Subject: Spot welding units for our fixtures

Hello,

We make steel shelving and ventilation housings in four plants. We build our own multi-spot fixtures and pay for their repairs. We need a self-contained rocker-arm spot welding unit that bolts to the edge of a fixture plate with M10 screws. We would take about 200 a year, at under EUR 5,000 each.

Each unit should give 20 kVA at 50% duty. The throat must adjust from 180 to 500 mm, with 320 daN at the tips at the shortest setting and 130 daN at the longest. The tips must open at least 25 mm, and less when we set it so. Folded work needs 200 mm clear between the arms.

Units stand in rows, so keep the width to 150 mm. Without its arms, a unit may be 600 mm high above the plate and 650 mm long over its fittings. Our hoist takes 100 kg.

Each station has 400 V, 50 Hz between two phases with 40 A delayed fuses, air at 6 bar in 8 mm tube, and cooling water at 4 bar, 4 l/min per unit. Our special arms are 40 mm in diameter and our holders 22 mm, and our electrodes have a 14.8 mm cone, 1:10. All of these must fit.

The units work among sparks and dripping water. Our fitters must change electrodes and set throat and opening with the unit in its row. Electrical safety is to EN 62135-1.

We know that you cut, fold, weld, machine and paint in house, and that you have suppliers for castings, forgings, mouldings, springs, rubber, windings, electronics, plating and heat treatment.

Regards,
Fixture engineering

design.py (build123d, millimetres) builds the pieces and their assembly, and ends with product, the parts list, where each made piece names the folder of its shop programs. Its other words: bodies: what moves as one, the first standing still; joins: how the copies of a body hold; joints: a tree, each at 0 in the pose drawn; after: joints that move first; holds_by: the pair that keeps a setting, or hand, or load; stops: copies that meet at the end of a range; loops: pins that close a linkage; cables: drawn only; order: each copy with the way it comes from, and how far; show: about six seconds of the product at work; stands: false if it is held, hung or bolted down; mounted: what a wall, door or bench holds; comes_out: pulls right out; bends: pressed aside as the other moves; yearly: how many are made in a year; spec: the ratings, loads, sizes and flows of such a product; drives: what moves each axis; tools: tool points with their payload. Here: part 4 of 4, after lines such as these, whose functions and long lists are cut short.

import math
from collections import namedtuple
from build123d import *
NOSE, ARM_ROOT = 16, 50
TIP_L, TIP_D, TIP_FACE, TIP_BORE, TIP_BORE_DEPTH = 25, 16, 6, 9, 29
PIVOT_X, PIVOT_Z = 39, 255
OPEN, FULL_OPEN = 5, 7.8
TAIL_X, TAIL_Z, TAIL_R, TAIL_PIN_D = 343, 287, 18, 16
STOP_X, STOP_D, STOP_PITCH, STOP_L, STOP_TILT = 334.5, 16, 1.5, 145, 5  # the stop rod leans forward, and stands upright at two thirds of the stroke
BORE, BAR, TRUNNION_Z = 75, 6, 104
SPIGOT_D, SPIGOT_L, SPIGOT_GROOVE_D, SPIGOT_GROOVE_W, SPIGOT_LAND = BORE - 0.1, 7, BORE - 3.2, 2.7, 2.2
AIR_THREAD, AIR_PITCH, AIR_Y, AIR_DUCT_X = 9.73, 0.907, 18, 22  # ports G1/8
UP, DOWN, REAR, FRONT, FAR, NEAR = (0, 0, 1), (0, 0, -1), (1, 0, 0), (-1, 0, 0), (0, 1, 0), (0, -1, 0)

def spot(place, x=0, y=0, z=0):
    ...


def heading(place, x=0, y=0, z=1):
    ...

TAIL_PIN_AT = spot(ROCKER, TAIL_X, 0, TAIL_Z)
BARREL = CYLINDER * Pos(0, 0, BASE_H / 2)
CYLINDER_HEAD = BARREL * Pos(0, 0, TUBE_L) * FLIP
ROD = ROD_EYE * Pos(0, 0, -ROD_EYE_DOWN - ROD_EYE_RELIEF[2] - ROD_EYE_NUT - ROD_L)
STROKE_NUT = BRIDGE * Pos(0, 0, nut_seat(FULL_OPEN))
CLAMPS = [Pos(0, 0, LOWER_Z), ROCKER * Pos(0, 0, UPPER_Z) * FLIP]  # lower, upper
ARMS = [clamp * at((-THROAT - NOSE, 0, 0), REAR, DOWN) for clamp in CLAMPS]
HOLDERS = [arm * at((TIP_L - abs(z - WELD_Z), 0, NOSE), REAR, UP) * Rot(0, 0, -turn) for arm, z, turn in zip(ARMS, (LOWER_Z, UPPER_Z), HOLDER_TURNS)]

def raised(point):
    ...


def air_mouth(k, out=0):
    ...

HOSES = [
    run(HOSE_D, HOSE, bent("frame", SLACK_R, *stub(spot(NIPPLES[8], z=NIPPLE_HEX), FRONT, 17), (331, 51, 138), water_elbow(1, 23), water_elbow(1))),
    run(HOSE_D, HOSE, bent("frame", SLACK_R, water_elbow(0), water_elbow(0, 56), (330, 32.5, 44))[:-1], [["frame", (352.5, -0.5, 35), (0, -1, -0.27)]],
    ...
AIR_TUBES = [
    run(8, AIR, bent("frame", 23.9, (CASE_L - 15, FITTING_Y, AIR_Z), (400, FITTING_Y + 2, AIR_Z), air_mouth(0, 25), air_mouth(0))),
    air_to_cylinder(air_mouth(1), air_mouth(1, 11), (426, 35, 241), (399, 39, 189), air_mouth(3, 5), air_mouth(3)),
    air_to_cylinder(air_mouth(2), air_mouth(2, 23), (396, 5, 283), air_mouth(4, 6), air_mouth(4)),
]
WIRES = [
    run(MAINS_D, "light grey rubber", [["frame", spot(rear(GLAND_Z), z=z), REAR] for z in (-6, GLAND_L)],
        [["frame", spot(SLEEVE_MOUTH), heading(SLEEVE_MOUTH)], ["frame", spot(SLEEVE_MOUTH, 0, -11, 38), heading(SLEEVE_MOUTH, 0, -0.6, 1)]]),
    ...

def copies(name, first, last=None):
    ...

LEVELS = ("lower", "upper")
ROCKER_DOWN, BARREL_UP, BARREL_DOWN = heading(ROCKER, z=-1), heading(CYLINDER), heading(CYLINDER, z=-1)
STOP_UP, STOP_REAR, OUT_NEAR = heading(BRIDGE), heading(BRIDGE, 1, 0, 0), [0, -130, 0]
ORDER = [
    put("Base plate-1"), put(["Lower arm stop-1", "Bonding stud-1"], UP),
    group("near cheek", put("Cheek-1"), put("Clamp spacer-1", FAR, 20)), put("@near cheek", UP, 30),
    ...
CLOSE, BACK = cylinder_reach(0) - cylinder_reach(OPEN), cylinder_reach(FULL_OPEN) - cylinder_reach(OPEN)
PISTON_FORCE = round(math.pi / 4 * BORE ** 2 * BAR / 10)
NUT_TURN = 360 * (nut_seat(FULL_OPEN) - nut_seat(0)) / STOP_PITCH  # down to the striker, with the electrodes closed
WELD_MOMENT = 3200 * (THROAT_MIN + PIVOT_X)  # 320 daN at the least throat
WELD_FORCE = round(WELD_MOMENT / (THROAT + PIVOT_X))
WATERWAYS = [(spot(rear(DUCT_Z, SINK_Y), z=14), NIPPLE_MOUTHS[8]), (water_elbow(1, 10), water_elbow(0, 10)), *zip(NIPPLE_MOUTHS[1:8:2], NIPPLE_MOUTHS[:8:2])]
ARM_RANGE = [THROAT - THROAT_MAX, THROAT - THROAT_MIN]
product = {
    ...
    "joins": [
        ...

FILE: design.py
        *[["Winding resin-1", copy, "glue"] for copy in ["Secondary-1", "Secondary thermostat-1", "Primary thermostat-1"] + copies("Primary coil", 1, 2) + copies("Coil barrier", 1, 2)],
        *[[f"Core packing-{k}", copy, "glue"] for k in (1, 2) for copy in ("Winding resin-1", f"C-core-{k}", f"C-core-{k + 2}")],
        # A core band is a steel strap, tensioned and sealed
        *[[f"Core band-{k + 1}", f"C-core-{k // 2 + half}", "tie"] for k in range(4) for half in (1, 3)],
        ["Cable sleeve-1", "Cable gland-1", "clamp"], ["Keypad foil-1", "Control cover-1", "glue"],
        # Self-clinching: the sheet flows into their undercuts
        ["Earth stud-1", "Rear wall-1", "press"], *[[copy, "Control cover-1", "press"] for copy in copies("Standoff", 1, 6)],
        *[[copy, "Front wall-1", "press"] for copy in copies("Shield nut", 1, 6) + copies("Cover nut", 1, 3) + copies("Cover nut", 7, 9)],
        *[[copy, "Rear wall-1", "press"] for copy in copies("Cover nut", 4, 6) + copies("Cover nut", 10, 12)],
    ],
    "joints": [
        {"name": "rocker", "type": "hinge", "on": "frame", "moves": "rocker", "at": raised([PIVOT_X, 0, PIVOT_Z]), "axis": FAR, "range": [-OPEN, FULL_OPEN - OPEN]},
        {"name": "trunnion", "type": "hinge", "on": "frame", "moves": "cylinder", "at": raised([TAIL_X, 0, TRUNNION_Z]), "axis": FAR, "range": [-0.6, 0.05]},
        {"name": "piston", "type": "slide", "on": "cylinder", "moves": "piston", "at": raised(spot(ROD)), "axis": BARREL_UP, "range": [BACK, CLOSE]},  # with new tips
        {"name": "stroke setting", "type": "screw", "on": "rocker", "moves": "stroke nuts", "at": raised(spot(STROKE_NUT)), "axis": STOP_UP, "pitch": STOP_PITCH,
         "range": [-NUT_TURN, 0], "after": {"piston": CLOSE}, "holds_by": ["Stroke locknut-1", "Stroke nut-1"]},
        # Loosened, an arm or a holder also turns as far as its hoses allow, to line up the tips
        *[{"name": f"{level} throat", "type": "slide", "on": on, "moves": f"{level} arm", "at": raised(spot(CLAMPS[k])), "axis": heading(ARMS[k]), "range": ARM_RANGE,
           "comes_out": True, "holds_by": [f"{level.title()} clamp-1", f"Arm-{k + 1}"]} for k, (level, on) in enumerate(zip(LEVELS, ("frame", "rocker")))],
        {"name": "lower holder", "type": "slide", "on": "lower arm", "moves": "lower holder", "at": raised(spot(ARMS[0], z=NOSE)), "axis": heading(HOLDERS[0]), "range": [-18, 85],
         "comes_out": True, "holds_by": ["Lock sleeve-1", "Lower holder-1"]},
        {"name": "upper holder", "type": "slide", "on": "upper arm", "moves": "upper holder", "at": raised(spot(ARMS[1], z=NOSE)), "axis": heading(HOLDERS[1]), "range": [-120, 80],
         "after": {"lower throat": 60}, "comes_out": True, "holds_by": ["Lock sleeve-2", "Upper holder-1"]},
    ],
    "loops": [{"between": ["piston", "rocker"], "at": raised(TAIL_PIN_AT), "axis": FAR}],
    "bends": [["Front shield-1", "Upper clamp-1"]],
    "stops": [{"joint": "rocker", "at": -OPEN, "between": copies("Electrode", 1, 2)}, {"joint": "rocker", "at": FULL_OPEN - OPEN, "between": ["Stroke nut-1", "Striker plate-1"]},
              {"joint": "stroke setting", "at": -NUT_TURN, "between": ["Stroke nut-1", "Striker plate-1"]},
              *[{"joint": f"{level} throat", "at": ARM_RANGE[1], "between": [f"Arm-{k + 1}", f"{level.title()} arm stop-1"]} for k, level in enumerate(LEVELS)]],
    "drives": [{"joint": "piston", "by": ["Cylinder tube-1", "Piston-1"], "rated": PISTON_FORCE, "peak": PISTON_FORCE, "speed": 150, "brake": False}],
    "tools": [{"on": "Electrode-2", "at": raised(spot(HOLDERS[1], z=-TIP_L)), "payload_kg": 0}],  # it carries nothing: its load is the weld force
    "cables": HOSES + AIR_TUBES + WIRES,
    "order": ORDER,
    "show": [{"move": {"piston": CLOSE}, "seconds": 0.6}, {"move": {"piston": CLOSE}, "seconds": 0.5}, {"move": {"piston": BACK}, "seconds": 0.6},
             {"move": {"lower throat": -120, "upper throat": -120}, "seconds": 1.3}, {"move": {"lower holder": 40, "upper holder": -40}, "seconds": 0.8},
             {"move": {"piston": CLOSE}, "seconds": 0.6}, {"move": {"piston": CLOSE}, "seconds": 0.5}, {"move": {"piston": 0}, "seconds": 0.5},
             {"move": {"lower throat": 0, "upper throat": 0, "lower holder": 0, "upper holder": 0}, "seconds": 1.2}],
    "stands": False,
    "mounted": ["Base plate-1"],
    "spec": {
        "grams": 88000, "volts": 400, "watts": 20000,  # 20 kVA at 50% duty
        "loads": [{"in": "Cylinder tube-1", "bar": BAR},
                  *[{"on": f"Electrode-{k + 1}", "newtons": WELD_FORCE, "way": heading(place), "at": raised(spot(place, z=-TIP_L))} for k, place in enumerate(HOLDERS)]],
        "work": [{"drive": "piston", "by": "fluid", "out": "rocker", "travel": FULL_OPEN, "newtons": WELD_MOMENT, "rated": PISTON_FORCE}],
        "flows": [{"of": "water", "bar": 4, "in": raised(start), "out": raised(end), "bore": 4} for start, end in WATERWAYS]
        + [{"of": "air", "bar": BAR, "in": raised(air_mouth(k, -3)), "out": raised(spot(end, AIR_DUCT_X, AIR_Y, SPIGOT_L - 2)), "bore": 4} for k, end in ((3, BARREL), (4, CYLINDER_HEAD))],
    },
}
